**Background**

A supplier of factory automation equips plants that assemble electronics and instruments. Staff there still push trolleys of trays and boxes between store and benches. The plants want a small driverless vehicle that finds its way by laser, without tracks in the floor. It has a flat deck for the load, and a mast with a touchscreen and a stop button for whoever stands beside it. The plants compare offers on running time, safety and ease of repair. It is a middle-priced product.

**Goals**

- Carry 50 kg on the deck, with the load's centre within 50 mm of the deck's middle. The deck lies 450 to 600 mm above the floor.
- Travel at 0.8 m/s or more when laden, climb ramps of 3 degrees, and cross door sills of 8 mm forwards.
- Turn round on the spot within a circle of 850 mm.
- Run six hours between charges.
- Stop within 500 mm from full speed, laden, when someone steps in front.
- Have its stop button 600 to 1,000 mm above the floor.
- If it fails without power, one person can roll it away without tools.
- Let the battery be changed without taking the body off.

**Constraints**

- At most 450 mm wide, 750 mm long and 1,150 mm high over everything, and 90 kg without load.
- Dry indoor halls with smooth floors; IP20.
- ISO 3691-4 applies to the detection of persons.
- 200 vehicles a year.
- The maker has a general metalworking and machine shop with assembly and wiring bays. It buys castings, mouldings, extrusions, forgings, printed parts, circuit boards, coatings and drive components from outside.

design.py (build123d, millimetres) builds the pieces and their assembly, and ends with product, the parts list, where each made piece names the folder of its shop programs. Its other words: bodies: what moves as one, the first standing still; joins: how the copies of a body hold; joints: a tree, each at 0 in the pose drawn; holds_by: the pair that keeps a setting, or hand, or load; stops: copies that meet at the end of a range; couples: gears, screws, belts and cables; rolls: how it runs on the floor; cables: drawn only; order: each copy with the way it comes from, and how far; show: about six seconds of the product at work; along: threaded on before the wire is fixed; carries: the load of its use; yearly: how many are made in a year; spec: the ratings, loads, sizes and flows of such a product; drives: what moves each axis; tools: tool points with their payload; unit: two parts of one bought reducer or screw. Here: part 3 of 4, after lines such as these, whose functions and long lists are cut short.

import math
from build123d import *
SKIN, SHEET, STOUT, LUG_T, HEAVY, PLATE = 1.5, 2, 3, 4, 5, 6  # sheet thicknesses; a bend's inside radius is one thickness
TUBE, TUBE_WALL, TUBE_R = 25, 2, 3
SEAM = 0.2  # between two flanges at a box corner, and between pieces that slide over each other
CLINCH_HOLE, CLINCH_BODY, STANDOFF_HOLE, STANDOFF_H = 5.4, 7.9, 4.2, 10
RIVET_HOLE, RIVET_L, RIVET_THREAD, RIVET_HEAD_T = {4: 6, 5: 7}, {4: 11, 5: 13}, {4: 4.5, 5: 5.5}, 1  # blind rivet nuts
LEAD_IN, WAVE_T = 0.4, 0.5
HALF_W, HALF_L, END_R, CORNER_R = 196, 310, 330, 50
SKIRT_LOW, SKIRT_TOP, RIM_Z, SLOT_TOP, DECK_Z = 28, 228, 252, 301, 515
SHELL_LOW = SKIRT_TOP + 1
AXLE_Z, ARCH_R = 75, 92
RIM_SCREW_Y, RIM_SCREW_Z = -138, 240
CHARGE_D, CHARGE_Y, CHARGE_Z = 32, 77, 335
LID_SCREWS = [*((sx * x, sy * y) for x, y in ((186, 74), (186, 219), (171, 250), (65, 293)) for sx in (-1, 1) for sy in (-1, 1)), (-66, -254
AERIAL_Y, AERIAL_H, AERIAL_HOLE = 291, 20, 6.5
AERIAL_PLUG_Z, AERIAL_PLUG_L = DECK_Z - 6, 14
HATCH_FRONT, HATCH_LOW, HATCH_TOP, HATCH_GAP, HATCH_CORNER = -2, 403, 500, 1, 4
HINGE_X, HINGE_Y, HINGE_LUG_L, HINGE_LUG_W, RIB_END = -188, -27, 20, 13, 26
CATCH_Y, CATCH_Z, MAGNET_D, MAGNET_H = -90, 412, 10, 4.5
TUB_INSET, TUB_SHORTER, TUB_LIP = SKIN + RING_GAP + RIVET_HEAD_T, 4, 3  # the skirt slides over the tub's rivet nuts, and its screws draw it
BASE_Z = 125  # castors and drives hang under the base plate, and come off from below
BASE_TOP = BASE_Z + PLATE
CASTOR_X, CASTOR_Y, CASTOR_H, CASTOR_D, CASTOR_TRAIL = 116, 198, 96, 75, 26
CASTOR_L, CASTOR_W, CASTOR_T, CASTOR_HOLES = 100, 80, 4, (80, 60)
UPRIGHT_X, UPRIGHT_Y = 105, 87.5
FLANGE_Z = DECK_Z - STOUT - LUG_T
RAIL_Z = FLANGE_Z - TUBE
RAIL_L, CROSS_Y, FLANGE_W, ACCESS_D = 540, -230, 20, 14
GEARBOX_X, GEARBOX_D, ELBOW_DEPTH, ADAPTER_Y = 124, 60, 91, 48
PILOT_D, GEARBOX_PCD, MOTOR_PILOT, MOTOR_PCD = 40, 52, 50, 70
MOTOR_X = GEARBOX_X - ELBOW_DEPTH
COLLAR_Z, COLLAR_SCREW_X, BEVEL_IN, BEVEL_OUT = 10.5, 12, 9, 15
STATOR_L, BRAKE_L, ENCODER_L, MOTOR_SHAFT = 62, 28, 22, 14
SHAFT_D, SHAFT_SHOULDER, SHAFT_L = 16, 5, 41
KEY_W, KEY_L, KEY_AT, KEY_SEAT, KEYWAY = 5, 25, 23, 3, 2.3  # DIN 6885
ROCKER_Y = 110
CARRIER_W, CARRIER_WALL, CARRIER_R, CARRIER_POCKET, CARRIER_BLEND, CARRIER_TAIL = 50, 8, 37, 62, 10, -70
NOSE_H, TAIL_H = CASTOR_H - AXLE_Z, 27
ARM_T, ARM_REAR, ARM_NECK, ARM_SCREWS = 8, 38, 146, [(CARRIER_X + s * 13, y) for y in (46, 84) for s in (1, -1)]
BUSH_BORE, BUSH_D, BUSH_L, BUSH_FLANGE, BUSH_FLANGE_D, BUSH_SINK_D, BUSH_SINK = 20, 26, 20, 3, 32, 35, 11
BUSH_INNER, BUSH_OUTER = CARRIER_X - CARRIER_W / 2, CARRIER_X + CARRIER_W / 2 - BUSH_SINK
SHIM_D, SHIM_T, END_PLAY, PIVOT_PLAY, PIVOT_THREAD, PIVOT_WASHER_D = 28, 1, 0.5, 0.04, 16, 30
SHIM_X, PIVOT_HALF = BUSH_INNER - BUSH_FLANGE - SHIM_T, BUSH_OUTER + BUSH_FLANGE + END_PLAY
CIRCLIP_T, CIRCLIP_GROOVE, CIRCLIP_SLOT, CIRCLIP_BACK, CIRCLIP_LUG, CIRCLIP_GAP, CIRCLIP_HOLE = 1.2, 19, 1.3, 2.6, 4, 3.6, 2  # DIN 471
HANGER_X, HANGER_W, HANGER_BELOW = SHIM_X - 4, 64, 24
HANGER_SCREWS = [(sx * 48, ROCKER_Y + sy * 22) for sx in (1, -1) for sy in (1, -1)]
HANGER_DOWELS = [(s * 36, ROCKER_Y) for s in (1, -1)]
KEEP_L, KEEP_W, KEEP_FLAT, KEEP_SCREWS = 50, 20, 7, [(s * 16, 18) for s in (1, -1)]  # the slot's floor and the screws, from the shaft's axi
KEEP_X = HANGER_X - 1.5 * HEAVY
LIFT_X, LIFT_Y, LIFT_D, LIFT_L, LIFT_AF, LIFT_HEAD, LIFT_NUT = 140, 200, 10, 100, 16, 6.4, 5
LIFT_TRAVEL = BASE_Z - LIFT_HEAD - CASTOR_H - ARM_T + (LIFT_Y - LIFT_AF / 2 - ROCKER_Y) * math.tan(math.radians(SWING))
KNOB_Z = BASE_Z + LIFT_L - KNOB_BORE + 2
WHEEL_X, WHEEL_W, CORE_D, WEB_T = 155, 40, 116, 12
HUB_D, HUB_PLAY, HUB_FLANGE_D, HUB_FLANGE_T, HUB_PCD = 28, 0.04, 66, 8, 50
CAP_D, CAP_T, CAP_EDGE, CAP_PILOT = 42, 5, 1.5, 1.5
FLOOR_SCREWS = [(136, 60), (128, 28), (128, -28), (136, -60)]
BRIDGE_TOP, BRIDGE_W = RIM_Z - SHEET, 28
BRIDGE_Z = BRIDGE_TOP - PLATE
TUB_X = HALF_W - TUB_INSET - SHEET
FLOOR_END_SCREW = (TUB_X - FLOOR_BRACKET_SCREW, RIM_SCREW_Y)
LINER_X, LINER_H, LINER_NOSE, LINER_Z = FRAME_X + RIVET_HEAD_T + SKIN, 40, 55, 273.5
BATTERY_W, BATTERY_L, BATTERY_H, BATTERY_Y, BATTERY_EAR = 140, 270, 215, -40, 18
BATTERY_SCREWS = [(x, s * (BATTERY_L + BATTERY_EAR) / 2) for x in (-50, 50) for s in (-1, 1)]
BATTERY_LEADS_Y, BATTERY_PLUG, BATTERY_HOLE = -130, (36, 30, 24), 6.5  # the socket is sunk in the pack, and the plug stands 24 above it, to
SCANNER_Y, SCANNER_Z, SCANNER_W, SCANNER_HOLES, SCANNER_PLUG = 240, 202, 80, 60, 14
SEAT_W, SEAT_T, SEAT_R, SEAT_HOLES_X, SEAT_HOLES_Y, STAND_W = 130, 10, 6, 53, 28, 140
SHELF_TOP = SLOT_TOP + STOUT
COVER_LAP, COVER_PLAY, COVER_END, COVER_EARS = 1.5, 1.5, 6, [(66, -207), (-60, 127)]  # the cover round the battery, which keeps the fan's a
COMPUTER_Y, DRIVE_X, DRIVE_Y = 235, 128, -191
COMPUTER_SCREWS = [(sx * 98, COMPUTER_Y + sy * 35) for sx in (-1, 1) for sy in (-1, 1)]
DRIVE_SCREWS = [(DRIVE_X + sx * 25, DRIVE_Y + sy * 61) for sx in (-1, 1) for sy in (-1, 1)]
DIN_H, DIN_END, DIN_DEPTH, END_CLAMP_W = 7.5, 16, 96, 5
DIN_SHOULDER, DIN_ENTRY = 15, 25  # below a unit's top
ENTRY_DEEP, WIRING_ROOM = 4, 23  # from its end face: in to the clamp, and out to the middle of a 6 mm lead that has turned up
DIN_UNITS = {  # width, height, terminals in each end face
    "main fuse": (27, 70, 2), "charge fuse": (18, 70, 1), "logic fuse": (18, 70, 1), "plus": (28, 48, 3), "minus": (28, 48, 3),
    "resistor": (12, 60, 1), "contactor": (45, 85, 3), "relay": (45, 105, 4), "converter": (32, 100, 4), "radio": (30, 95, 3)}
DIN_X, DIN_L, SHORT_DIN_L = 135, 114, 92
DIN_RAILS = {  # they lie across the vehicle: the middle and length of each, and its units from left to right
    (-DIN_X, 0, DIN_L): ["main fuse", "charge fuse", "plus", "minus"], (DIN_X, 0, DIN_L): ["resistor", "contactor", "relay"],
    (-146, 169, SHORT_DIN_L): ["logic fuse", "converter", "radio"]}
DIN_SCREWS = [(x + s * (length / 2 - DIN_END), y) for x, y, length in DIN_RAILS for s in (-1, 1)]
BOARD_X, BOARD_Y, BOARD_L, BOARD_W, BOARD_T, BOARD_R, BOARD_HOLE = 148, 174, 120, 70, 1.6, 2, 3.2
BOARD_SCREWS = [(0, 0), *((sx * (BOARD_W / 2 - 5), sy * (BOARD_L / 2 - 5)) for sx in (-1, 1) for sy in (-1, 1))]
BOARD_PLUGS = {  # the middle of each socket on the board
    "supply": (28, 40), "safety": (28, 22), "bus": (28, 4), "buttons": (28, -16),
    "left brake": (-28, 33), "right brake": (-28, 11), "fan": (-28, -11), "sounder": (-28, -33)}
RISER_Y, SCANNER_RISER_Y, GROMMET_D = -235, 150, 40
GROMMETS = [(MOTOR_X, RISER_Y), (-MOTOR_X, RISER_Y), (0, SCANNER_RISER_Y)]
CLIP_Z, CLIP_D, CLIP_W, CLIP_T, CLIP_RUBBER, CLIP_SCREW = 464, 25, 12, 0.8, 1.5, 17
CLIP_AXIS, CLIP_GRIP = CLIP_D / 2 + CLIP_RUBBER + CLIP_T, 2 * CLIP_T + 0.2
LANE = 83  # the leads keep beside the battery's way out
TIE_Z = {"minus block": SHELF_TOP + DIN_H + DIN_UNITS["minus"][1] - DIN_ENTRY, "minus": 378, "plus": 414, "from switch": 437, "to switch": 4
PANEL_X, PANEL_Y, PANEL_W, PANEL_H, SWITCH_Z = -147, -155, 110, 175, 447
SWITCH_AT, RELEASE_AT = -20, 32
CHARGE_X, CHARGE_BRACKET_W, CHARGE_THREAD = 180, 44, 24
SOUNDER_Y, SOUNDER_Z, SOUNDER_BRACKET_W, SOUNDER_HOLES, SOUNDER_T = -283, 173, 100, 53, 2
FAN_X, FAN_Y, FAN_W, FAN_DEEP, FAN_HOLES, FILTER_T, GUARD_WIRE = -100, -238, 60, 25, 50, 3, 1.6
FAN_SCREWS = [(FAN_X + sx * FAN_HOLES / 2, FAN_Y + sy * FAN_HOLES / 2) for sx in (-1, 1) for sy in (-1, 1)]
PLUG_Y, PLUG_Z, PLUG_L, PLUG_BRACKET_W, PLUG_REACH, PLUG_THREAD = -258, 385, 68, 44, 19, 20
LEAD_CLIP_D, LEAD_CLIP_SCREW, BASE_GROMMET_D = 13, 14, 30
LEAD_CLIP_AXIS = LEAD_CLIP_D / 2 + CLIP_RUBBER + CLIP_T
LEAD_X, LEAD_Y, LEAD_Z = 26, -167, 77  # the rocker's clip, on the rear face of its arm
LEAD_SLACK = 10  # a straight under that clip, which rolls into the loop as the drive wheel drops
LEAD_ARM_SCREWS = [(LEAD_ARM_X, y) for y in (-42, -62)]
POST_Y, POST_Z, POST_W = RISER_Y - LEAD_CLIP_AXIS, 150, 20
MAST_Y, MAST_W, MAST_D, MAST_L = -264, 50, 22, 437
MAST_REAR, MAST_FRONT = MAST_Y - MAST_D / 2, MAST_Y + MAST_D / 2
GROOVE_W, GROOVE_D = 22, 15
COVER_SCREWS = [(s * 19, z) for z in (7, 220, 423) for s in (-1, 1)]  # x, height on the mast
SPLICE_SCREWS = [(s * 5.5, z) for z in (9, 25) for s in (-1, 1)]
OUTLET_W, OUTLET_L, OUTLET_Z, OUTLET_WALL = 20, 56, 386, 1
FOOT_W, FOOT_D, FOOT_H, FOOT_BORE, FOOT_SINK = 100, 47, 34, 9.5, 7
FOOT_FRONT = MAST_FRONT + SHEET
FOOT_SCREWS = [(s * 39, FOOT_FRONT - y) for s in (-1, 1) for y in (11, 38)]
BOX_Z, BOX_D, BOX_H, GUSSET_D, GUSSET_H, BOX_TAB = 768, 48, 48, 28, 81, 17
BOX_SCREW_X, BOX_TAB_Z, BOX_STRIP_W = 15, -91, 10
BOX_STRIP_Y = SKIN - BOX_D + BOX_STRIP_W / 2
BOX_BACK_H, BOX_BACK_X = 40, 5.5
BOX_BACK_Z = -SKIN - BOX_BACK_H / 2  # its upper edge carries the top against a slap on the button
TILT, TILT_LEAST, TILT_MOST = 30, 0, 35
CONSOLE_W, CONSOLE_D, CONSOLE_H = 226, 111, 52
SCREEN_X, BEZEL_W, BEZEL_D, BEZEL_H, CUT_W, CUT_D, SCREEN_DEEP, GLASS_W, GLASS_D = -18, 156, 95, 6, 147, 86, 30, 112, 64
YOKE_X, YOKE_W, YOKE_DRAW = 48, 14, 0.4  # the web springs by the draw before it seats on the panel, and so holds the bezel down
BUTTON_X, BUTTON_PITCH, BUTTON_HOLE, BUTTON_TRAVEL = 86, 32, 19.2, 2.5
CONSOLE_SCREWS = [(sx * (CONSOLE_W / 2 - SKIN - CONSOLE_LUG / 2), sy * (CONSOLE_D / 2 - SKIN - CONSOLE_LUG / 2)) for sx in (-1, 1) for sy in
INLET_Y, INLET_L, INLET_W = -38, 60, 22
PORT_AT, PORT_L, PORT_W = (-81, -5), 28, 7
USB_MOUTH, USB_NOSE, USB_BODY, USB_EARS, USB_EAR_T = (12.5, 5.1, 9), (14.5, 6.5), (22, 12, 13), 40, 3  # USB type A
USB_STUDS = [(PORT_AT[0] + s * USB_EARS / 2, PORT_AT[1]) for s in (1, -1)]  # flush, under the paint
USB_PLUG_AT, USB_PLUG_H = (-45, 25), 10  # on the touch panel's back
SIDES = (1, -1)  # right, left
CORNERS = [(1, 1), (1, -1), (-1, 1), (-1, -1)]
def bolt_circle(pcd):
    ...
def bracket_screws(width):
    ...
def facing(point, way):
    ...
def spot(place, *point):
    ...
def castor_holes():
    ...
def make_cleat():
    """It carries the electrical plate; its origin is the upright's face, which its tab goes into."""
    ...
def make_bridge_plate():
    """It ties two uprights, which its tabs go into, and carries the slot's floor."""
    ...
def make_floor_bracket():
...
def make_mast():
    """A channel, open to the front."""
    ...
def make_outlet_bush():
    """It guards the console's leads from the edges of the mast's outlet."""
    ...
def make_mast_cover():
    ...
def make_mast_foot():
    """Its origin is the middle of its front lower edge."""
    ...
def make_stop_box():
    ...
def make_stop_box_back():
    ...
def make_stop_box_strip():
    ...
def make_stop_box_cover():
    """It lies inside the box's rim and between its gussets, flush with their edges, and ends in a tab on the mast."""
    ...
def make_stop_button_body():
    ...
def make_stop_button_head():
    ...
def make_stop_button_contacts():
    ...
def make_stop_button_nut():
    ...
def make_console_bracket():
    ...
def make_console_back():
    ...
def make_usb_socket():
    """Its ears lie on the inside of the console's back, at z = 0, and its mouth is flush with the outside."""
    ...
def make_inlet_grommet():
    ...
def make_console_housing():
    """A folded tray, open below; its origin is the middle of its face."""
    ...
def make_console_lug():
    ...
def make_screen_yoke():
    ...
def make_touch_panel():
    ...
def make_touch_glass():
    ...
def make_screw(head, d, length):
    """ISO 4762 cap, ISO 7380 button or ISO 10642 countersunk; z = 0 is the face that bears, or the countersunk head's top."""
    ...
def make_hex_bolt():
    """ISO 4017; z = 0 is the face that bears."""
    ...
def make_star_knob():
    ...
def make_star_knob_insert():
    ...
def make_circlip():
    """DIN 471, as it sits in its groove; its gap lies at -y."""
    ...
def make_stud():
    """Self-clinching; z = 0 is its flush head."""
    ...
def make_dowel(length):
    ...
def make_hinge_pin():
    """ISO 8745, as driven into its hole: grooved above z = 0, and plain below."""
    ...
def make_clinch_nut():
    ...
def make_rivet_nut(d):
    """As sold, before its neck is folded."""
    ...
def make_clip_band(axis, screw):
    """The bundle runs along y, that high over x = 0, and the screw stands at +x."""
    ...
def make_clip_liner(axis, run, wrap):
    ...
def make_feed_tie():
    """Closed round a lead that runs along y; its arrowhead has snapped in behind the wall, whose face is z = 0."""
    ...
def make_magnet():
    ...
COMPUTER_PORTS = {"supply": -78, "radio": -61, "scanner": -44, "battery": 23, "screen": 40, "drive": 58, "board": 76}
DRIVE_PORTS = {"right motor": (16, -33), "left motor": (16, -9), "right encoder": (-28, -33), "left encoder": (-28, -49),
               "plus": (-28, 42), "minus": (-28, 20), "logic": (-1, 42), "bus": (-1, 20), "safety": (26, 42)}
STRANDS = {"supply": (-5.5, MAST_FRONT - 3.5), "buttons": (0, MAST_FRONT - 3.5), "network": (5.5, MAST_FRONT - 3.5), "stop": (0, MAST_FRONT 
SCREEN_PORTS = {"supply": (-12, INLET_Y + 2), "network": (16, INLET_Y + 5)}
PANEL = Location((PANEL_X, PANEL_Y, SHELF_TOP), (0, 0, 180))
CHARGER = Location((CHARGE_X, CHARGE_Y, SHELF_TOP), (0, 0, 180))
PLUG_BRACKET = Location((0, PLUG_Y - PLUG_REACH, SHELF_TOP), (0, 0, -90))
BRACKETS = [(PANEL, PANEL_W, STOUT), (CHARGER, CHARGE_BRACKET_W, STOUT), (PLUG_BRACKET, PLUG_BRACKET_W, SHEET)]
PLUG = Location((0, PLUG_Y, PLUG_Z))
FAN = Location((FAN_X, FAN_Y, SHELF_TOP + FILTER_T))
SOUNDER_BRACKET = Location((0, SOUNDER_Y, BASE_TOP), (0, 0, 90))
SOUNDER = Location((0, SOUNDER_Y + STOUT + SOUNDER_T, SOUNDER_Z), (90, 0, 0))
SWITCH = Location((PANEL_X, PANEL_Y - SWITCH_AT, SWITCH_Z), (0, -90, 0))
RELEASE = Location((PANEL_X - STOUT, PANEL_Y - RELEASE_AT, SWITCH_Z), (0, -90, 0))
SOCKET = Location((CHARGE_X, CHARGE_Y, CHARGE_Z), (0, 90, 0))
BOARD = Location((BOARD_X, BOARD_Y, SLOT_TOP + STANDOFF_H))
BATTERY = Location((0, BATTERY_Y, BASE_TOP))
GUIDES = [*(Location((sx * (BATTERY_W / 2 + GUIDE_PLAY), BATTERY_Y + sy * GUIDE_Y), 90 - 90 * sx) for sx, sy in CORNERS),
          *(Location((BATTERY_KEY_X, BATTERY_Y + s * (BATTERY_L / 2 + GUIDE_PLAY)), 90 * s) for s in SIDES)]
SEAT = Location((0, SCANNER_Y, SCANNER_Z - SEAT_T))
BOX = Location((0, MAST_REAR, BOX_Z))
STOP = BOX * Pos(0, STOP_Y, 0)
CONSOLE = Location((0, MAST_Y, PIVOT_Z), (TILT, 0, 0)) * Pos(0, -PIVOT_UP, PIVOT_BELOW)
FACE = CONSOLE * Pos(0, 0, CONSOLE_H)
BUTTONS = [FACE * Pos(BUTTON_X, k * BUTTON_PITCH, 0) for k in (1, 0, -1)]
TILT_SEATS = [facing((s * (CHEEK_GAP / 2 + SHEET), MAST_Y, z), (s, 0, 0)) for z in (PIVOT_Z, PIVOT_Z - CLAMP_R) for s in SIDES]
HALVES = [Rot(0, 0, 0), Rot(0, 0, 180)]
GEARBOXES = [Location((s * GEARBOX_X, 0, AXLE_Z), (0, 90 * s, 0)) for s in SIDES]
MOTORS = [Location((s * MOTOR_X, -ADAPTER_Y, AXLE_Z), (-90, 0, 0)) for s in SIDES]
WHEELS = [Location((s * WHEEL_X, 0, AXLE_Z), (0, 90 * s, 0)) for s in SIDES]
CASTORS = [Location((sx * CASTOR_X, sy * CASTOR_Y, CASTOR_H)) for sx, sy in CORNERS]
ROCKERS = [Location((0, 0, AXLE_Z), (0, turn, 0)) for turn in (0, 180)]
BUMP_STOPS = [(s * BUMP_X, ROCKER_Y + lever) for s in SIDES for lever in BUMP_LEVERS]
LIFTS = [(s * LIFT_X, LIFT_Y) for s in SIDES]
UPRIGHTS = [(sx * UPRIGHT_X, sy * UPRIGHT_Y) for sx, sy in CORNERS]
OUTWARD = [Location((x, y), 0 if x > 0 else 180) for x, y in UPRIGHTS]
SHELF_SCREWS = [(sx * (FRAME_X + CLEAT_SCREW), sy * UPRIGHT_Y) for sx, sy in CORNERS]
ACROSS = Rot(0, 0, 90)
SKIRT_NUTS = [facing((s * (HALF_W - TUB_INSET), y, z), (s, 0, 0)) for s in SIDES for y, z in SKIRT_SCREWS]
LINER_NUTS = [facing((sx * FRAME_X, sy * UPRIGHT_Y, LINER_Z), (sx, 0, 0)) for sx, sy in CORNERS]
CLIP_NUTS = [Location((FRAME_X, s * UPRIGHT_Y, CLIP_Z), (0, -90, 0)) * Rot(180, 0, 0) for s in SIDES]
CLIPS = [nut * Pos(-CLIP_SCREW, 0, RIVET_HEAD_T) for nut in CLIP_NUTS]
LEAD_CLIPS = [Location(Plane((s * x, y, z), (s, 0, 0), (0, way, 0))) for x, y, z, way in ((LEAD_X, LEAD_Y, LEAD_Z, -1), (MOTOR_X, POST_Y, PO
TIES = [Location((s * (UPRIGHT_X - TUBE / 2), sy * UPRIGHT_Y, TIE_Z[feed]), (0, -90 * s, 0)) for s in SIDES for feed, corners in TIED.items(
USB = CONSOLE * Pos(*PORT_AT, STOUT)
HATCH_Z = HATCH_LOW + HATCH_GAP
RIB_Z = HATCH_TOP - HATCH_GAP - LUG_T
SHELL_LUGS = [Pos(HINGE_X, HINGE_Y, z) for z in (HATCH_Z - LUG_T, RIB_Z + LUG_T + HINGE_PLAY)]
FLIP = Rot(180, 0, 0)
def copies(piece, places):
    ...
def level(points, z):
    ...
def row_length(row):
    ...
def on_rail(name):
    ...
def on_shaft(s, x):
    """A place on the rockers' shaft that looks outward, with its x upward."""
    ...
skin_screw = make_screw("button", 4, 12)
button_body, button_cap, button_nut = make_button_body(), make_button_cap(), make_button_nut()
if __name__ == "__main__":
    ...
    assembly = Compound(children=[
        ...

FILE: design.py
        *copies(make_cleat(), [place * Pos(TUBE / 2, 0, SLOT_TOP - PLATE) for place in OUTWARD]),  # Cleat
        *copies(make_bridge_plate(), [half * Pos(0, 0, BRIDGE_Z) for half in HALVES]),  # Bridge plate
        *copies(make_battery_guide(), [guide * Location((0, PLATE / 2, BASE_TOP), (90, 0, 0)) for guide in GUIDES]),  # Battery guide
        Pos(0, SCANNER_Y, BASE_TOP) * make_scanner_stand(),  # Scanner stand-1
        Location((0, POST_Y, BASE_TOP), (90, 0, 0)) * make_lead_post(),  # Lead post-1
        *copies(make_grommet(BASE_GROMMET_D, PLATE), level(GROMMETS[:2], BASE_TOP)),  # Base grommet
        *copies(make_rivet_nut(4), SKIRT_NUTS + LINER_NUTS),  # Rivet nut
        *copies(make_rivet_nut(5), CLIP_NUTS),  # Clip nut
        *copies(make_castor_plate(), CASTORS),  # Castor plate
        *copies(make_castor_fork(), CASTORS),  # Castor fork
        *copies(make_castor_wheel(), [c * Location((s * 8.2, -CASTOR_TRAIL, CASTOR_D / 2 - CASTOR_H), (0, 90 * s, 0)) for c in CASTORS for s in SIDES]),  # Castor wheel
        *copies(make_screw("cap", 6, 10), [c * p * FLIP for c in CASTORS for p in level(castor_holes(), -CASTOR_T)]),  # Castor screw
        *copies(make_bump_stop(), level(BUMP_STOPS, BASE_Z)),  # Bump stop
        *copies(make_hex_bolt(), [p * FLIP for p in level(LIFTS, BASE_Z)]),  # Lift screw
        *copies(make_panel_nut(LIFT_D, LIFT_AF, LIFT_NUT), level(LIFTS, KNOB_Z - LIFT_NUT)),  # Lift nut
        *copies(make_star_knob(), level(LIFTS, KNOB_Z)),  # Lift knob
        *copies(make_star_knob_insert(), level(LIFTS, KNOB_Z)),  # Lift knob insert
        Pos(0, ROCKER_Y, BASE_Z) * make_hanger(),  # Hanger-1
        *copies(make_dowel(10), level(HANGER_DOWELS, BASE_Z - HEAVY)),  # Hanger dowel
        *copies(make_screw("cap", 6, 10), [p * FLIP for p in level(HANGER_SCREWS, BASE_Z - HEAVY)]),  # Hanger screw
        on_shaft(1, 0) * make_pivot_shaft(),  # Pivot shaft-1
        Location(Plane((KEEP_X - HEAVY / 2, ROCKER_Y, AXLE_Z), (0, 1, 0), (1, 0, 0))) * make_keep_plate(),  # Keep plate-1
        *copies(make_screw("button", 5, 10), [facing((HANGER_X, ROCKER_Y + y, AXLE_Z + z), (1, 0, 0)) for y, z in KEEP_SCREWS]),  # Keep screw
        *copies(make_circlip(), [on_shaft(s, SHIM_X - CIRCLIP_T) for s in SIDES]),  # Circlip
        *copies(make_ring(BUSH_BORE, SHIM_D, SHIM_T), [on_shaft(s, SHIM_X) for s in SIDES]),  # Pivot shim
        *copies(make_pivot_washer(), [on_shaft(s, PIVOT_HALF) for s in SIDES]),  # Pivot washer
        *copies(make_screw("button", 6, 16), [on_shaft(s, PIVOT_HALF + STOUT) for s in SIDES]),  # Pivot screw
        *copies(make_carrier(), [rocker * Pos(GEARBOX_X, 0, 0) for rocker in ROCKERS]),  # Carrier
        *copies(make_bush(), [place for s in SIDES for place in (on_shaft(s, BUSH_OUTER), on_shaft(s, BUSH_INNER) * FLIP)]),  # Bush
        *copies(make_castor_arm(), [Pos(0, 0, CASTOR_H), Location((0, 0, CASTOR_H + ARM_T), (0, 180, 0))]),  # Castor arm
        *copies(make_screw("cap", 6, 50), [Pos(s * x, y, AXLE_Z - NOSE_H) * FLIP for s in SIDES for x, y in ARM_SCREWS]),  # Arm screw
        *copies(make_gearbox_housing(), GEARBOXES),  # Gearbox housing
        *copies(make_gearbox_output(), GEARBOXES),  # Gearbox output
        *copies(make_gearbox_input(), MOTORS),  # Gearbox input
        *copies(make_ring(20, 37, 9), [g * Pos(0, 0, z) for g in GEARBOXES for z in (-12, -23)]),  # Gearbox bearing
        *copies(make_screw("cap", 4, 12), [m * facing((COLLAR_SCREW_X, -4, COLLAR_Z), (0, -1, 0)) for m in MOTORS]),  # Collar screw
        *copies(make_ring(20, 32, 7), [m * Pos(0, 0, 17) for m in MOTORS]),  # Pinion bearing
        *copies(make_gearbox_seal(), [g * Pos(0, 0, -2) for g in GEARBOXES]),  # Gearbox seal
        *copies(make_screw("cap", 5, 16), [g * Pos(x, y, CARRIER_WALL) for g in GEARBOXES for x, y in bolt_circle(GEARBOX_PCD)]),  # Gearbox screw
        *copies(make_motor_housing(), MOTORS),  # Motor housing

        *copies(make_ring(29, 50, 38), [m * Pos(0, 0, -50) for m in MOTORS]),  # Motor stator
        *copies(make_ring(15, 32, 9), [m * Pos(0, 0, z) for m in MOTORS for z in (-9, -STATOR_L)]),  # Motor bearing
        *copies(make_motor_rotor(), MOTORS),  # Motor rotor
        *copies(make_motor_brake(), [m * Pos(0, 0, -STATOR_L) for m in MOTORS]),  # Motor brake
        *copies(make_motor_encoder(), [m * Pos(0, 0, -STATOR_L - BRAKE_L) for m in MOTORS]),  # Motor encoder
        *copies(make_screw("cap", 5, 16), [m * Pos(x, y, -8) * FLIP for m in MOTORS for x, y in bolt_circle(MOTOR_PCD)]),  # Motor screw
        Pos(0, 0, AXLE_Z + TAIL_H) * make_right_lead_arm(),  # Right lead arm-1
        Pos(0, 0, AXLE_Z + TAIL_H) * make_left_lead_arm(),  # Left lead arm-1
        *copies(make_screw("button", 5, 12), [Pos(s * x, y, AXLE_Z + TAIL_H + STOUT) for s in SIDES for x, y in LEAD_ARM_SCREWS]),  # Lead arm screw
        *copies(make_clip_band(LEAD_CLIP_AXIS, LEAD_CLIP_SCREW), LEAD_CLIPS),  # Lead clip band
        *copies(make_clip_liner(LEAD_CLIP_AXIS, 6.2, 290), LEAD_CLIPS),  # Lead clip liner
        *copies(make_ring(5.3, 10, 1), [clip * Pos(LEAD_CLIP_SCREW, 0, CLIP_GRIP) for clip in LEAD_CLIPS]),  # Lead clip washer
        *copies(make_screw("button", 5, 8), [clip * Pos(LEAD_CLIP_SCREW, 0, CLIP_GRIP + 1) for clip in LEAD_CLIPS]),  # Lead clip screw
        *copies(make_key(), [g * Location((SHAFT_D / 2 - KEY_SEAT, 0, KEY_AT), (0, 90, 0)) for g in GEARBOXES]),  # Key
        *copies(make_hub(), WHEELS),  # Hub
        *copies(make_wheel_core(), WHEELS),  # Wheel core
        *copies(make_tyre(), WHEELS),  # Tyre
        *copies(make_screw("cap", 5, 16), [w * Pos(x, y, -HUB_FLANGE_T) * FLIP for w in WHEELS for x, y in bolt_circle(HUB_PCD)]),  # Wheel screw
        *copies(make_hub_cap(), [w * Pos(0, 0, WEB_T) for w in WHEELS]),  # Hub cap
        *copies(make_screw("sunk", 6, 20), [w * Pos(0, 0, WEB_T + CAP_T) for w in WHEELS]),  # Cap screw
        Pos(0, 0, SKIRT_LOW) * make_skirt(),  # Skirt-1
        *copies(skin_screw, [nut * Pos(0, 0, TUB_INSET) for nut in SKIRT_NUTS]),  # Skirt screw
        BATTERY * make_battery(),  # Battery-1
        *copies(make_screw("button", 5, 8), [BATTERY * p for p in level(BATTERY_SCREWS, 3)]),  # Battery screw
        *copies(make_floor_bracket(), [Location((s * TUB_X, RIM_SCREW_Y, BRIDGE_TOP), (0, 0, 90 - 90 * s)) for s in SIDES]),  # Floor bracket
        *copies(make_screw("button", 4, 8), [facing((s * (TUB_X + SHEET), RIM_SCREW_Y, RIM_SCREW_Z), (s, 0, 0)) for s in SIDES]),  # Rim screw
        *copies(make_slot_floor(), [Pos(0, 0, BRIDGE_TOP), Location((0, 0, RIM_Z), (0, 180, 0))]),  # Slot floor
        *copies(make_screw("button", 5, 8), [Pos(s * x, y, RIM_Z) for s in SIDES for x, y in (*FLOOR_SCREWS, FLOOR_END_SCREW)]),  # Floor screw
        *copies(make_slot_liner(), [Location((0, 0, LINER_Z), (0, turn, 0)) for turn in (0, 180)]),  # Slot liner
        *copies(skin_screw, [nut * Pos(0, 0, RIVET_HEAD_T + SKIN) for nut in LINER_NUTS]),  # Liner screw
        SEAT * make_scanner_seat(),  # Scanner seat-1
        *copies(make_dowel(12), [SEAT * Pos(s * SEAT_HOLES_X, 0, -LUG_T) for s in SIDES]),  # Scanner dowel
        *copies(make_screw("cap", 4, 14), [SEAT * Pos(sx * SEAT_HOLES_X, sy * SEAT_HOLES_Y, SEAT_T) for sx, sy in CORNERS]),  # Seat screw
        SEAT * Pos(0, 0, SEAT_T) * make_scanner_housing(),  # Scanner housing-1
        SEAT * Pos(0, 0, SEAT_T) * make_scanner_window(),  # Scanner window-1
        *copies(make_screw("sunk", 5, 16), [SEAT * Pos(sx * SCANNER_HOLES / 2, sy * SCANNER_HOLES / 2, 0) * FLIP for sx, sy in CORNERS]),  # Scanner screw
        SOUNDER_BRACKET * make_sounder_bracket(),  # Sounder bracket-1
        *copies(make_screw("button", 4, 8), [SOUNDER_BRACKET * p for p in level(bracket_screws(SOUNDER_BRACKET_W), STOUT)]),  # Sounder bracket screw
        FAN * Pos(0, 0, -FILTER_T) * make_fan_filter(),  # Fan filter-1
        FAN * make_fan(),  # Fan-1
        FAN * Pos(0, 0, FAN_DEEP) * make_fan_guard(),  # Fan guard-1
        *copies(make_screw("cap", 3, 35), level(FAN_SCREWS, SHELF_TOP + FILTER_T + FAN_DEEP + GUARD_WIRE)),  # Fan screw
        SOUNDER * make_sounder(),  # Sounder-1
        *copies(make_screw("button", 3, 6), [SOUNDER * Pos(sx * SOUNDER_HOLES / 2, sy * SOUNDER_HOLES / 2, 0) * FLIP for sx, sy in CORNERS]),  # Sounder screw
        Pos(0, 0, SLOT_TOP) * make_electrical_plate(),  # Electrical plate-1
        *copies(make_screw("button", 6, 10), level(SHELF_SCREWS, SHELF_TOP)),  # Plate screw
        *copies(make_clinch_nut(), [p * FLIP for p in level(shelf_nuts(), SLOT_TOP)]),  # Clinch nut
        *copies(make_screw("button", 4, 8), level(COMPUTER_SCREWS, SHELF_TOP + 2) + level(DRIVE_SCREWS, SHELF_TOP + 3) + level(DIN_SCREWS, SHELF_TOP + 1)
                + [place * p for place, width, t in BRACKETS for p in level(bracket_screws(width), t)]),  # Unit screw
        Pos(0, 0, SHELF_TOP) * make_battery_cover(),  # Battery cover-1
        *copies(make_screw("button", 4, 8), level(COVER_EARS, SHELF_TOP + STOUT)),  # Battery cover screw
        *copies(make_grommet(GROMMET_D, STOUT), level(GROMMETS, SHELF_TOP)),  # Grommet
        *copies(make_ring(3, STANDOFF_HOLE, STANDOFF_H), [BOARD * p for p in level(BOARD_SCREWS, -STANDOFF_H)]),  # Standoff
        BOARD * make_io_board(),  # IO board-1
        *copies(make_screw("button", 3, 6), [BOARD * p for p in level(BOARD_SCREWS, BOARD_T)]),  # Board screw
        Pos(0, COMPUTER_Y, SHELF_TOP) * make_computer(),  # Computer-1
        Pos(DRIVE_X, DRIVE_Y, SHELF_TOP) * make_servo_drive(),  # Servo drive-1
        *copies(make_din_rail(DIN_L), [Pos(x, y, SHELF_TOP) * ACROSS for x, y, length in DIN_RAILS if length == DIN_L]),  # DIN rail
        *copies(make_din_rail(SHORT_DIN_L), [Pos(x, y, SHELF_TOP) * ACROSS for x, y, length in DIN_RAILS if length == SHORT_DIN_L]),  # Short DIN rail
        *copies(make_end_clamp(), [Pos(x + s * (row_length(row) + END_CLAMP_W + SEAM) / 2, y, SHELF_TOP + DIN_H) * ACROSS for (x, y, _), row in DIN_RAILS.items() for s in SIDES]),  # End clamp
        on_rail("main fuse") * make_din_unit("main fuse"),  # Main fuse-1
        on_rail("charge fuse") * make_din_unit("charge fuse"),  # Charge fuse-1
        on_rail("logic fuse") * make_din_unit("logic fuse"),  # Logic fuse-1
        on_rail("plus") * make_din_unit("plus"),  # Plus block-1
        on_rail("minus") * make_din_unit("minus"),  # Minus block-1
        on_rail("resistor") * make_din_unit("resistor"),  # Precharge resistor-1
        on_rail("contactor") * make_din_unit("contactor"),  # Contactor-1
        on_rail("relay") * make_din_unit("relay"),  # Safety relay-1
        on_rail("converter") * make_din_unit("converter"),  # Converter-1
        on_rail("radio") * make_din_unit("radio"),  # Wireless client-1
        PANEL * make_service_panel(),  # Service panel-1
        SWITCH * make_main_switch(),  # Main switch-1
        SWITCH * Pos(0, 0, STOUT) * make_panel_nut(22, 27, 4),  # Main switch nut-1
        SWITCH * make_main_switch_cam(),  # Main switch cam-1
        SWITCH * Pos(0, 0, 14.5) * make_main_switch_knob(),  # Main switch knob-1
        RELEASE * button_body,  # Brake release-1
        RELEASE * button_cap,  # Brake release button-1
        RELEASE * Pos(0, 0, SHEET - STOUT) * button_nut,  # Brake release nut-1
        CHARGER * make_charge_bracket(),  # Charge bracket-1
        SOCKET * make_charge_socket(),  # Charge socket-1
        SOCKET * Pos(0, 0, -STOUT - 4) * make_panel_nut(CHARGE_THREAD, 28, 4),  # Charge socket nut-1
        PLUG_BRACKET * make_plug_bracket(),  # Plug bracket-1
        PLUG * make_mast_socket(),  # Mast socket-1
        PLUG * Pos(0, 0, -SHEET - 4) * make_panel_nut(PLUG_THREAD, 24, 4),  # Mast socket nut-1
        PLUG * make_mast_plug(),  # Mast plug-1
        *copies(make_clip_band(CLIP_AXIS, CLIP_SCREW), CLIPS),  # Clip band
        *copies(make_clip_liner(CLIP_AXIS, 9.05, 303), CLIPS),  # Clip liner
        *copies(make_ring(5.3, 10, 1), [clip * Pos(CLIP_SCREW, 0, CLIP_GRIP) for clip in CLIPS]),  # Clip washer
        *copies(make_screw("button", 5, 16), [clip * Pos(CLIP_SCREW, 0, CLIP_GRIP + 1) for clip in CLIPS]),  # Clip screw
        *copies(make_feed_tie(), TIES),  # Feed tie
        Pos(0, 0, SHELL_LOW) * make_shell(),  # Shell-1
        Pos(0, 0, FLANGE_Z) * make_deck_flange(),  # Deck flange-1
        *copies(make_deck_rail(), [Pos(s * UPRIGHT_X, 0, RAIL_Z + TUBE / 2) for s in SIDES]),  # Deck rail
        Pos(0, CROSS_Y, RAIL_Z + TUBE / 2) * make_crossmember(),  # Crossmember-1
        Pos(0, 0, FLANGE_Z - PLATE) * make_mast_pad(),  # Mast pad-1
        *copies(make_screw("cap", 6, 10), level(UPRIGHTS, RAIL_Z + TUBE_WALL)),  # Body screw
        *copies(make_shell_lug(), SHELL_LUGS),  # Shell lug
        Location(Plane((SKIN - HALF_W, CATCH_Y, CATCH_Z), (0, 1, 0), (1, 0, 0))) * make_catch_plate(),  # Catch plate-1
        facing((SKIN - HALF_W, CATCH_Y, CATCH_Z), (1, 0, 0)) * make_magnet(),  # Magnet-1
        Pos(0, 0, HATCH_LOW - 2) * make_dust_flap(),  # Dust flap-1
        Pos(0, 0, HATCH_Z) * make_hatch(),  # Hatch-1
        Pos(HINGE_X, HINGE_Y, HATCH_Z) * make_hatch_lug(),  # Hatch lug-1
        Pos(0, 0, RIB_Z) * make_hatch_rib(),  # Hatch rib-1
        *copies(make_hinge_pin(), [Pos(HINGE_X, HINGE_Y, HATCH_Z), Pos(HINGE_X, HINGE_Y, RIB_Z + LUG_T) * FLIP]),  # Hinge pin
        Pos(0, 0, FLANGE_Z) * make_duct_bush(),  # Duct bush-1
        Pos(0, 0, DECK_Z - STOUT) * make_foot_plate(),  # Foot plate-1
        Pos(0, 0, DECK_Z - STOUT) * make_lid(),  # Lid-1
        *copies(make_screw("sunk", 3, 8), level(LID_SCREWS, DECK_Z)),  # Lid screw
        Pos(0, AERIAL_Y, DECK_Z) * make_aerial(),  # Aerial-1
        Pos(0, AERIAL_Y, DECK_Z - STOUT - 2.5) * make_panel_nut(6, 9, 2.5),  # Aerial nut-1
        Pos(0, AERIAL_Y, AERIAL_PLUG_Z) * make_aerial_plug(),  # Aerial plug-1
        Pos(0, FOOT_FRONT, DECK_Z) * make_mast_foot(),  # Mast foot-1
        *copies(make_screw("cap", 5, 40), level(FOOT_SCREWS, DECK_Z + FOOT_H - FOOT_SINK)),  # Foot screw
        Pos(0, MAST_Y, DECK_Z) * make_mast(),  # Mast-1
        Location((0, MAST_REAR, DECK_Z + OUTLET_Z), (-90, 0, 0)) * make_outlet_bush(),  # Outlet bush-1
        *copies(make_screw("button", 5, 16), [facing((x, MAST_FRONT - GROOVE_D, DECK_Z + z), (0, 1, 0)) for x, z in SPLICE_SCREWS]),  # Splice screw
        Location((0, FOOT_FRONT, DECK_Z), (90, 0, 0)) * make_mast_cover(),  # Mast cover-1
        *copies(make_screw("button", 4, 10), [facing((x, FOOT_FRONT, DECK_Z + z), (0, 1, 0)) for x, z in COVER_SCREWS]),  # Cover screw
        BOX * make_stop_box(),  # Stop box-1
        BOX * Location((0, 0, BOX_BACK_Z), (90, 0, 0)) * make_stop_box_back(),  # Stop box back-1
        BOX * Pos(0, BOX_STRIP_Y, SKIN - BOX_H) * make_stop_box_strip(),  # Stop box strip-1
        *copies(make_screw("button", 4, 12), [BOX * facing((s * BOX_BACK_X, MAST_D - GROOVE_D, BOX_BACK_Z), (0, 1, 0)) for s in SIDES]),  # Box screw
        BOX * make_stop_box_cover(),  # Stop box cover-1
        *copies(make_screw("cap", 3, 6), [BOX * Pos(s * BOX_SCREW_X, BOX_STRIP_Y, -BOX_H) * FLIP for s in SIDES]),  # Box cover screw
        *copies(make_screw("button", 4, 8), [BOX * facing((s * BOX_SCREW_X, -SKIN, BOX_TAB_Z), (0, -1, 0)) for s in SIDES]),  # Box tab screw
        STOP * make_stop_button_body(),  # Stop button body-1
        STOP * make_stop_button_head(),  # Stop button head-1
        STOP * Pos(0, 0, -SKIN) * make_stop_button_nut(),  # Stop button nut-1
        STOP * make_stop_button_contacts(),  # Stop button contacts-1
        CONSOLE * make_console_bracket(),  # Console bracket-1
        *copies(make_ring(5.3, 10, WAVE_T), TILT_SEATS),  # Tilt washer
        *copies(make_screw("cap", 5, 12), [seat * Pos(0, 0, WAVE_T) for seat in TILT_SEATS]),  # Tilt screw
        CONSOLE * make_console_back(),  # Console back-1
        CONSOLE * Pos(0, INLET_Y, 0) * make_inlet_grommet(),  # Inlet grommet-1
        *copies(make_stud(), [CONSOLE * p for p in level(USB_STUDS, 0)]),  # USB stud
        USB * make_usb_socket(),  # USB socket-1
        *copies(make_panel_nut(3, 5.5, 2.4), [CONSOLE * p for p in level(USB_STUDS, STOUT + USB_EAR_T)]),  # USB nut
        FACE * make_console_housing(),  # Console housing-1
        *copies(make_console_lug(), [CONSOLE * p for p in level(CONSOLE_SCREWS, STOUT)]),  # Console lug
        *copies(make_screw("button", 4, 8), [CONSOLE * p * FLIP for p in level(CONSOLE_SCREWS, 0)]),  # Console screw
        FACE * Pos(SCREEN_X, 0, 0) * make_touch_panel(),  # Touch panel-1
        FACE * Pos(SCREEN_X, 0, BEZEL_H - 4) * make_touch_glass(),  # Touch glass-1
        *copies(make_screen_yoke(), [FACE * Pos(SCREEN_X + s * YOKE_X, 0, -SCREEN_DEEP - YOKE_DRAW - SKIN) for s in SIDES]),  # Screen yoke
        *copies(make_screw("button", 4, 8), [FACE * Pos(SCREEN_X + s * YOKE_X, 0, -SCREEN_DEEP - YOKE_DRAW - SKIN) * FLIP for s in SIDES]),  # Yoke screw
        *copies(button_body, BUTTONS),  # Button body
        *copies(button_nut, [b * Pos(0, 0, SHEET - SKIN) for b in BUTTONS]),  # Button nut
        BUTTONS[0] * button_cap,  # Red button-1
        BUTTONS[1] * button_cap,  # Green button-1
        BUTTONS[2] * button_cap,  # Yellow button-1
    ])


# ---------------------------------------------------------------- cables: three loops hang under the console

BLACK, RED, BLUE, GREY, ORANGE, YELLOW = "black rubber", "red plastic", "#1f4f8f plastic", "grey plastic", "orange plastic", "yellow plastic"
AHEAD, BEHIND = 1, -1
CROSSING, LOOM_FRONT, LOOM_REAR = 134, 124, -212  # the leads keep ahead of and behind the battery's way out
LOOM = {"network": (-6, 6), "bus": (-6, 0), "logic": (-6, -6), "buttons": (6.5, 0),  # across and up from the clips' axis
        "left brake": (0, 8), "right brake": (0, 3), "fan": (0, -2), "sounder": (0, -7)}
POWER_PLUG_Y, CODE_PLUG_Y = 3 - ADAPTER_Y - STATOR_L, -ADAPTER_Y - STATOR_L - BRAKE_L - 17
MOTOR_LEADS = {  # size, colour, its straight run (outward and up from the motor's axis, at each y), and its place in the clips (outward, and toward the loop's inside)
    "motor": (8, ORANGE, (-14, 36, [POWER_PLUG_Y]), (-2.5, 0)),
    "encoder": (5, GREY, (0, 31, [CODE_PLUG_Y]), (4, 0)),
    "brake": (4, BLACK, (10, 33, [POWER_PLUG_Y, CODE_PLUG_Y]), (1.9, 4))}
SPREAD = 2.2  # above the fixed clip the leads fan out to so many times their distance


def passing(body, point, way):
    return [body, [round(v, 2) for v in point], [round(v, 3) for v in way]]


def lead(d, finish, *way, bend=3.4):
    """A cable along straight runs whose corners are rounded, at so many diameters. A point lies on the frame, unless it names its body."""
    way = [p if isinstance(p[0], str) else ("frame", p) for p in way]
    points = [Vector(p) for _, p in way]
    runs = [(b - a).normalized() for a, b in zip(points, points[1:])]
    through = [(way[0][0], points[0], runs[0])]
    for (body, _), corner, a, b in zip(way[1:], points[1:], runs, runs[1:]):
        radius, half = bend * d, math.radians(a.get_angle(b)) / 2
        cut, middle = radius * math.tan(half), corner + (b - a).normalized() * radius * (1 / math.cos(half) - 1)
        through += [(body, corner - a * cut, a), (body, middle, (a + b).normalized()), (body, corner + b * cut, b)]
    through.append((way[-1][0], points[-1], runs[-1]))
    return {"d": d, "finish": finish, "through": [passing(*point) for point in through]}


def over(z, *points):
    """Corners at one height, above the given points."""
    return [(p[0], p[1], z) for p in points]


def terminal(name, end, k=0):
    """The way out of the k-th terminal from the left in a unit's end face, as far as the corner where the lead turns."""
    (x, y, z), (width, height, count) = spot(on_rail(name), 0, 0, 0), DIN_UNITS[name]
    return [(x + (k + 0.5 - count / 2) * width / count, y + end * (DIN_DEPTH / 2 + reach), z + height - DIN_ENTRY) for reach in (-ENTRY_DEEP, WIRING_ROOM)]


def drive_port(name):
    x, y = DRIVE_PORTS[name]
    return [(DRIVE_X + x, DRIVE_Y + y, SHELF_TOP + 48)]


def board_port(name):
    return [spot(BOARD, *BOARD_PLUGS[name], BOARD_T)]


def computer_port(name):
    return [(COMPUTER_PORTS[name], COMPUTER_Y - reach, SHELF_TOP + 20) for reach in (63, 83)]


def scanner_port(x):
    return [(x, y, SCANNER_Z + 18) for y in (SCANNER_Y - SCANNER_W / 2 - SCANNER_PLUG, SCANNER_RISER_Y)]


def battery_port(x, y):
    return [spot(BATTERY, x, BATTERY_LEADS_Y - BATTERY_Y + y, BATTERY_H + BATTERY_PLUG[2])]


def charge_port(across, up, x):
    return [spot(SOCKET, -up, across, -20), (x, CHARGE_Y + across, CHARGE_Z + up)]


def rise(port, z, *way):
    """Out of a port, up to the height z, and along corners in plan."""
    return [*port, *over(z, port[-1], *way)]


def route(d, finish, a, z, *way):
    """Out of the port a to the height z, along corners in plan, and into the last port."""
    return lead(d, finish, *rise(a, z, *way[:-1]), *rise(way[-1], z)[::-1])


def jumper(d, finish, a, b):
    return lead(d, finish, *a, *b[::-1])


def loom(name, front=LOOM_FRONT, rear=LOOM_REAR):
    """A lead's run through both clips on the right uprights, from front to rear."""
    dx, dz = LOOM[name]
    x, _, z = spot(CLIPS[0], 0, 0, CLIP_AXIS)
    return [(x + dx, front, z + dz), (x + dx, rear, z + dz)]


def through_loom(name, rear):
    """From a socket on the board to the rear of the loom."""
    run = loom(name, rear=rear)
    return [*rise(board_port(name), run[0][2]), *run]


def motor_lead(s, side, name, z, *way):
    """Rearward out of its plug, down through the rocker's clip, round the loop, and up through both grommets and the fixed clip to the height z."""
    d, finish, (out, up, run), (across, inside) = MOTOR_LEADS[name]
    moving, fixed = (s * (LEAD_X + across), LEAD_Y - LEAD_CLIP_AXIS - inside), (s * (MOTOR_X + across), RISER_Y + inside)
    fanned = (s * (MOTOR_X + SPREAD * across), RISER_Y + SPREAD * inside)
    on_rocker = [*over(AXLE_Z + up, *[(s * (MOTOR_X + out), y) for y in run], moving), (*moving, LEAD_Z - CLIP_W / 2)]
    low = on_rocker[-1][2] - LEAD_SLACK
    start, end, top = Vector(*moving, low), Vector(*fixed, low), Vector(0, 0, 1)
    half = (end - start) / 2
    cable = lead(d, finish, *[(side + " carrier", p) for p in on_rocker])
    for body, angle in ((side + " carrier", 0), (side + " carrier", 60), ("frame", 120), ("frame", 180)):
        cos, sin = math.cos(math.radians(angle)), math.sin(math.radians(angle))
        cable["through"].append(passing(body, start + half * (1 - cos) - top * half.length * sin, half.normalized() * sin - top * cos))
    cable["through"] += [passing("frame", (*fixed, POST_Z + CLIP_W), top), *lead(d, finish, (*fanned, SLOT_TOP - 30), (*fanned, z), *way)["through"]]
    return cable


def motor_leads(s, side):
    (power,), (code,), brake = drive_port(side + " motor"), drive_port(side + " encoder"), through_loom(side + " brake", RISER_Y + 9)[::-1]
    power_z, code_z = (389, 372) if s > 0 else (399, 412)
    return [motor_lead(s, side, "motor", power_z, *over(power_z, *([] if s > 0 else [(10, -221)]), power), power),
            motor_lead(s, side, "encoder", code_z, *over(code_z, code), code),
            motor_lead(s, side, "brake", brake[0][2], *brake)]


def rear_lead(name, y, *way):
    """From fan or sounder up to the rear of the loom, and through it to the board."""
    run = through_loom(name, y)[::-1]
    return lead(3, BLACK, *way, *over(run[0][2], way[-1]), *run)


def to_the_socket(d, finish, strand, z, *way):
    """A lead that ends under the mast's socket, in a loop from the front."""
    x, y = STRANDS[strand]
    back = STRANDS["buttons"][1] - y
    turn = (x, PLUG_Y + 46 + back)
    return lead(d, finish, *way, *over(z, turn), *over(PLUG_Z - 42 - back, turn, (x, y)), (x, y, PLUG_Z - 14))


def up_the_mast(strand, outlet):
    return [(*STRANDS[strand], PLUG_Z + PLUG_L), (*STRANDS[strand], outlet)]


def on_console(x, y, z):
    return ("console", spot(CONSOLE, x, y, z))


def console_leads():
    plugs, tabs = CONSOLE_H - SCREEN_DEEP - 5, CONSOLE_H - 37
    supply, network = SCREEN_PORTS["supply"], SCREEN_PORTS["network"]
    return [
        lead(5, BLACK, *up_the_mast("supply", 897), (-5.5, -327, 871), (-7, -345, 894),
             on_console(*supply, -6), on_console(*supply, plugs)),
        lead(5, BLACK, *up_the_mast("buttons", 897), (0, -328, 870), (0, -346, 893),
             on_console(0, INLET_Y - 1, -6), on_console(24, INLET_Y - 1, tabs - 4), on_console(BUTTON_X - 5, -BUTTON_PITCH, tabs)),
        lead(4, BLUE, *up_the_mast("network", 904), (7, -320, 899), (13, -334, 921), on_console(*network, -11), on_console(*network, plugs)),
        *[lead(2, BLACK, *[on_console(BUTTON_X + x, y, z) for y, z in ((-BUTTON_PITCH, tabs), (-BUTTON_PITCH, tabs - 8), (k * BUTTON_PITCH, tabs - 8), (k * BUTTON_PITCH, tabs))])
          for k in (0, 1) for x in (4.75 * (2 * k - 1), 2.4 * (2 * k - 1))],
        lead(4, BLACK, *[on_console(x, y, CONSOLE_H - SCREEN_DEEP - USB_PLUG_H + 2)
                         for x, y in ((PORT_AT[0], PORT_AT[1] + USB_BODY[1] / 2), (PORT_AT[0], USB_PLUG_AT[1]), (USB_PLUG_AT[0] - 8, USB_PLUG_AT[1]))]),
    ]

# Rails and their loads
#   Battery rail, 25.6 V, 6 mm2: pack > 40 A main fuse > main switch > plus block; pack > minus block. The chassis floats.
#   The pack reports charge and temperature to the computer by CAN, and at 20% the vehicle goes to be charged.
#   Charging, 29.2 V, 10 A, 2.5 mm2: socket > 15 A charge fuse > the pack's side of the main fuse; socket > minus block. It works with the main switch off.
#   With a flat pack, the charger runs the logic rail, and so the brake release. With no power at all, the lift screws free the vehicle.
#   Drive rail, 25.6 V, 21 A rated and 42 A for seconds: plus block > contactor > dual servo drive > each motor (10.5 A, 21 A peak).
#   47 ohms across the contactor charge the drive's 2200 uF with 0.55 A at most, 0.5 s before it closes. It stays closed while the motors brake, and the pack takes their current.
#   Logic rail, 24 V, 5 A: plus block > 10 A logic fuse > isolated converter > computer 1.5 A, touch panel 0.3 A, wireless client 0.3 A,
#   safety relay with scanner and contactor coil 0.8 A, the servo drive's logic 0.2 A, IO board 1.2 A behind its own 2 A fuse.
#   Brake rail, 24 V, 0.6 A: the IO board's supply through two contacts of the safety relay and by no other way, switched to each brake by the board.
#   Encoders: 5 V and A, B, Z to the servo drive, which hands them on to the safety relay. Fan, sounder, red and green button: the IO board.
#   Touch panel, scanner and wireless client: Ethernet to the computer; drive: CAN; board: RS-485. The console's USB socket: its own lead to the touch panel.
# The safety relay is a configurable one; it holds the drive's two safe-torque-off (STO) inputs, the contactor and the brake rail.
#   Stop button, two NC contacts: the drive ramps down, and within 0.9 s STO, contactor and brake rail drop. This latches until the yellow button resets it;
#   that button's pair runs straight across the IO board to the relay, which also reads the contactor's mirror contact.
#   Scanner, two outputs on a channel of their own: the relay tells the drive to ramp down at 1.0 m/s2, and watches the ramp by the encoders.
#   At standstill, within 0.9 s, or at once if the drive trips or lags, it drops STO and the brake rail together, so the spring brakes close without board or computer.
#   The contactor stays on; 2 s after the field clears, the relay gives back STO and then the brake rail, and the vehicle goes on by itself.
#   The relay picks the scanner's field by the wheels' speeds, and allows 0.3 m/s at most, with the sounder on, in reverse and in turns on the spot.
#   Brake release: one press opens the brakes for 60 s, with STO held and the sounder on. A second press, the stop button or 0.5 m/s closes them.
#   Charging: the charger's plug bridges the socket's pilot pair, and the relay holds STO. The brakes stay closed, but the brake release still opens them.
# The mast's four leads (panel supply, network, buttons, stop) end in one plug under the deck, in reach from the hatch.
# The aerial's lead has a loop of 270 mm, so that the lid can be lifted to unscrew its plug.
# A lead with several cores is drawn to one terminal of its unit, and the loose ties that bundle the thin leads with the feeds are left out
cables = [
    route(6, RED, battery_port(-10, 0), 400, (-75, -62), (-140, -62), terminal("main fuse", BEHIND, 1)),
    route(6, BLACK, battery_port(10, 0), 392, terminal("minus", BEHIND, 2)),
    route(4, GREY, battery_port(0, -8), 398, (LANE, -105), (LANE, CROSSING), computer_port("battery")),
    *[lead(6, RED, spot(SWITCH, TIE_Z[feed] - SWITCH_Z, 0, -44), *rise(end, TIE_Z[feed], (-LANE, y), (-LANE, PANEL_Y - SWITCH_AT))[::-1], bend=3.2)
      for feed, y, end in (("to switch", 62, terminal("main fuse", AHEAD)), ("from switch", -60, terminal("plus", BEHIND)))],
    route(6, RED, terminal("plus", AHEAD), TIE_Z["plus"], (-LANE, 60), (-LANE, CROSSING), (LANE, CROSSING), (LANE, 60), terminal("contactor", AHEAD, 2)),
    route(6, RED, terminal("contactor", BEHIND, 2), 414, (133, -110), drive_port("plus")),
    *[jumper(2.8, RED, terminal("resistor", end), terminal("contactor", end, 1)) for end in (AHEAD, BEHIND)],
    lead(6, BLACK, terminal("minus", AHEAD, 2)[0], *over(TIE_Z["minus block"], (terminal("minus", AHEAD, 2)[0][0], 56), (-LANE, 76), (-LANE, CROSSING)),
         *rise(drive_port("minus"), TIE_Z["minus"], (LANE, -137), (LANE, CROSSING))[::-1]),
    route(4, RED, charge_port(2.5, -3, 141), 388, (135, CROSSING - 7), (-LANE, CROSSING - 7), (-LANE, 62), (-130, 62), terminal("charge fuse", AHEAD)),
    route(4, BLACK, charge_port(-2.5, -3, 135), 364, (127, CROSSING - 7), (-LANE, CROSSING - 7), (-LANE, -30), terminal("minus", BEHIND, 1)),
    jumper(3, GREY, charge_port(0, 4, 148), terminal("relay", AHEAD)),
    route(3, RED, terminal("charge fuse", BEHIND), 332, terminal("main fuse", BEHIND)),
    route(2.8, RED, terminal("plus", AHEAD, 1), 378, (-126, 90), terminal("logic fuse", BEHIND)),
    jumper(2.8, RED, terminal("logic fuse", AHEAD), terminal("converter", AHEAD)),
    route(2.8, BLACK, terminal("minus", BEHIND), 449, (-134, 40), (-134, 120), terminal("converter", AHEAD, 1)),
    jumper(3, BLACK, terminal("converter", AHEAD, 2), terminal("radio", AHEAD, 1)),
    route(3, BLACK, terminal("converter", AHEAD, 3), 412, computer_port("supply")),
    route(4, BLACK, terminal("converter", BEHIND, 2), 427, (-70, CROSSING), (146, CROSSING), (146, 214), board_port("supply")),
    route(3, BLACK, terminal("converter", BEHIND, 1), 423, (-75, CROSSING - 5), (169, CROSSING - 5), terminal("relay", AHEAD, 2)),
    lead(3, BLACK, *rise(terminal("converter", BEHIND), 441, (-70, CROSSING), (95, LOOM_FRONT)), *loom("logic", rear=drive_port("logic")[0][1]), *drive_port("logic")),
    route(3, BLACK, terminal("relay", BEHIND), 424, terminal("contactor", BEHIND)),
    route(5, YELLOW, terminal("relay", BEHIND, 2), 426, drive_port("safety")),
    route(4, GREY, terminal("relay", AHEAD, 3), 420, (186, 160), board_port("safety")),
    *motor_leads(1, "right"), *motor_leads(-1, "left"),
    route(6, GREY, scanner_port(8), 434, (60, CROSSING - 4), (158, CROSSING - 4), terminal("relay", AHEAD, 1)),
    route(5, BLUE, scanner_port(-8), 365, computer_port("scanner")),
    lead(5, GREY, *rise(computer_port("drive"), 447), *loom("bus", rear=drive_port("bus")[0][1]), *drive_port("bus")),
    route(5, BLUE, computer_port("radio"), 422, terminal("radio", AHEAD)),
    route(4, GREY, computer_port("board"), 380, (148, 152), board_port("bus")),
    route(3, BLACK, [(0, AERIAL_Y, AERIAL_PLUG_Z - AERIAL_PLUG_L)], 470, (70, 250), (70, 190), terminal("radio", AHEAD, 2)),
    *[lead(2, finish, spot(RELEASE, 4.75 * s, 0, -37), (-LANE, PANEL_Y - RELEASE_AT, SWITCH_Z + 4.75 * s),
           *rise([(x + 1.5 * s, y, z) for x, y, z in terminal("relay", BEHIND, 3)], 474 + 2 * s, (150, LOOM_REAR), (-60, LOOM_REAR))[::-1]) for s, finish in zip(SIDES, (RED, BLACK))],
    rear_lead("fan", FAN_Y, spot(FAN, FAN_W / 2, 0, 12), spot(FAN, FAN_W / 2 + 12, 0, 12)),
    rear_lead("sounder", RISER_Y - 11, *rise([spot(SOUNDER, 0, 21, -21)], SOUNDER_Z + 55), (MOTOR_X + 5, RISER_Y - 11, SOUNDER_Z + 95)),
    to_the_socket(5, BLACK, "supply", 422, *rise(terminal("converter", BEHIND, 3), 422, (-LANE, 112), (-LANE, LOOM_REAR))),
    to_the_socket(5, BLACK, "buttons", 464, *through_loom("buttons", -115), (139, LOOM_REAR, 464)),
    to_the_socket(4, BLUE, "network", 453, *rise(computer_port("screen"), 453), *loom("network")),
    to_the_socket(5, YELLOW, "stop", 432, *rise(terminal("relay", BEHIND, 1), 432, (158, -120), (LANE, -120), (LANE, LOOM_REAR + 6))),
    lead(5, YELLOW, *up_the_mast("stop", BOX_Z - 76), spot(STOP, 0, 5, -56), spot(STOP, 0, 5, -39)),
    *console_leads(),
]

# ---------------------------------------------------------------- product

WHITE_PAINT, BLACK_PAINT, ZINC, DARK = "#f1f1ee paint", "#1d1e20 paint", "zinc steel", "blackened steel"
STEEL, SHEET_STEEL, ALUMINIUM = "mild steel S235", "steel DC01", "aluminium 6061-T6"
MOTOR = "brushless servo motor 60 mm, 24 V 200 W, 3000 rpm, 0.64 N m, with 0.32 N m spring brake and 2500-line encoder, IP54 with its plugs"
GEARBOX = "right-angle planetary gearbox 60 mm, 25:1, 30 N m, 1200 N radial, keyed shaft 16"
CASTOR = "twin-wheel swivel castor 75, polyurethane, sealed ball bearings, plate 100 x 80, 100 kg"
WHEEL = "drive wheel 150 x 40, polyurethane on cast iron, bore 28, 300 kg"
SCANNER = "safety laser scanner 270 degrees, 24 V 6 W, two OSSD outputs, four inputs that switch its fields, and Ethernet, IP65 with its plugs"
STOP_BUTTON = "emergency stop button 22 mm, 40 mm flat head, twist release, 2 NC, 24 V 3 A"
TOUCH_PANEL = "touch panel 5 inch, 24 V 6 W, Ethernet"
BUTTON = "panel push button 19 mm, momentary, flush, 5 A"
MAIN_SWITCH = "battery main switch 48 V 100 A, 22 mm panel hole"
CHARGE_SOCKET = "charging socket, two sunk power contacts and a pilot pair, 48 V 20 A, M24"
MAST_SOCKET = "hybrid panel socket M23, 12 contacts and Ethernet, keyed, 60 V 8 A"
CLIP = "P-clip 25 mm, band 12 wide, rubber-lined steel, M5"
LEAD_CLIP = "P-clip 13 mm, band 12 wide, rubber-lined steel, M5"
KNOB = "star knob 50, M10 threaded bush, DIN 6336"
AERIAL = "stub aerial 2.4 GHz, M6 bulkhead"
PITCH = {3: 0.5, 4: 0.7, 5: 0.8, 6: 1, 10: 1.5}


def made(name, material, finish):
    return {name: {"folder": name.lower().replace(" ", "_"), "material": material, "finish": finish}}


def unit(bought, finish, grams, threads=(), **more):
    return {"bought": bought, "finish": finish, "grams": grams, **({"threads": list(threads)} if threads else {}), **more}


def thread(d, start, way, length, male=False, pitch=None):
    return {"male": male, "d": d, "pitch": pitch or PITCH[d], "from": list(start), "to": [a + b * length for a, b in zip(start, way)]}


def every(name, count):
    return [f"{name}-{k + 1}" for k in range(count)]


def share(name, each, k):
    """The copies of a piece that belong to the k-th (from 0) of several like groups."""
    return [f"{name}-{k * each + i + 1}" for i in range(each)]


def put(names, way=None, travel=40):
    return {"put": [names] if isinstance(names, str) else names, **({"from": list(way), "travel": travel} if way else {})}


def group(name, way, travel, *steps):
    return [{"group": name, "steps": list(steps)}, put("@" + name, way, travel)]


TOP, BELOW, FRONT, REAR, RIGHT, LEFT = (0, 0, 1), (0, 0, -1), (0, 1, 0), (0, -1, 0), (1, 0, 0), (-1, 0, 0)
OVER_FACE = (0, -math.sin(math.radians(TILT)), math.cos(math.radians(TILT)))
UNDER_FACE = tuple(-v for v in OVER_FACE)
LIFT_TURN = round(360 * LIFT_TRAVEL / PITCH[LIFT_D])
CASTOR_NAMES = ["front right castor", "rear right castor", "front left castor", "rear left castor"]
CAPS = ["Red button-1", "Green button-1", "Yellow button-1"]
RAIL_UNITS = {"DIN rail-1": ["Main fuse-1", "Charge fuse-1", "Plus block-1", "Minus block-1", *share("End clamp", 2, 0)],
              "DIN rail-2": ["Precharge resistor-1", "Contactor-1", "Safety relay-1", *share("End clamp", 2, 1)],
              "Short DIN rail-1": ["Logic fuse-1", "Converter-1", "Wireless client-1", *share("End clamp", 2, 2)]}
# Screws get medium thread locker; those of the console's tilt, which are loosened to set it, have wave washers instead.
SCREWS = {
    "ISO4762 M6x10": ["Castor screw", "Hanger screw", "Body screw"], "ISO7380 M6x16": ["Pivot screw"], "ISO4762 M6x50": ["Arm screw"], "ISO10642 M6x20": ["Cap screw"], "ISO7380 M6x10": ["Plate screw"],
    "ISO4762 M5x16": ["Gearbox screw", "Motor screw", "Wheel screw"], "ISO7380 M5x8": ["Battery screw", "Floor screw", "Lead clip screw"], "ISO10642 M5x16": ["Scanner screw"],
    "ISO4762 M5x40": ["Foot screw"], "ISO7380 M5x16": ["Splice screw", "Clip screw"], "ISO4762 M5x12": ["Tilt screw"], "ISO7380 M5x10": ["Keep screw"], "ISO7380 M5x12": ["Lead arm screw"],
    "ISO7380 M4x12": ["Skirt screw", "Liner screw", "Box screw"], "ISO4762 M4x14": ["Seat screw"], "ISO7380 M4x10": ["Cover screw"], "ISO4762 M4x12": ["Collar screw"],
    "ISO7380 M4x8": ["Rim screw", "Sounder bracket screw", "Unit screw", "Battery cover screw", "Box tab screw", "Console screw", "Yoke screw"],
    "ISO4762 M3x35": ["Fan screw"], "ISO7380 M3x6": ["Sounder screw", "Board screw"], "ISO10642 M3x8": ["Lid screw"], "ISO4762 M3x6": ["Box cover screw"]}
DARK_SCREWS = ["Seat screw", "Floor screw", "Liner screw", "Lid screw", "Foot screw", "Cover screw", "Box cover screw", "Box tab screw", "Tilt screw", "Console screw"]
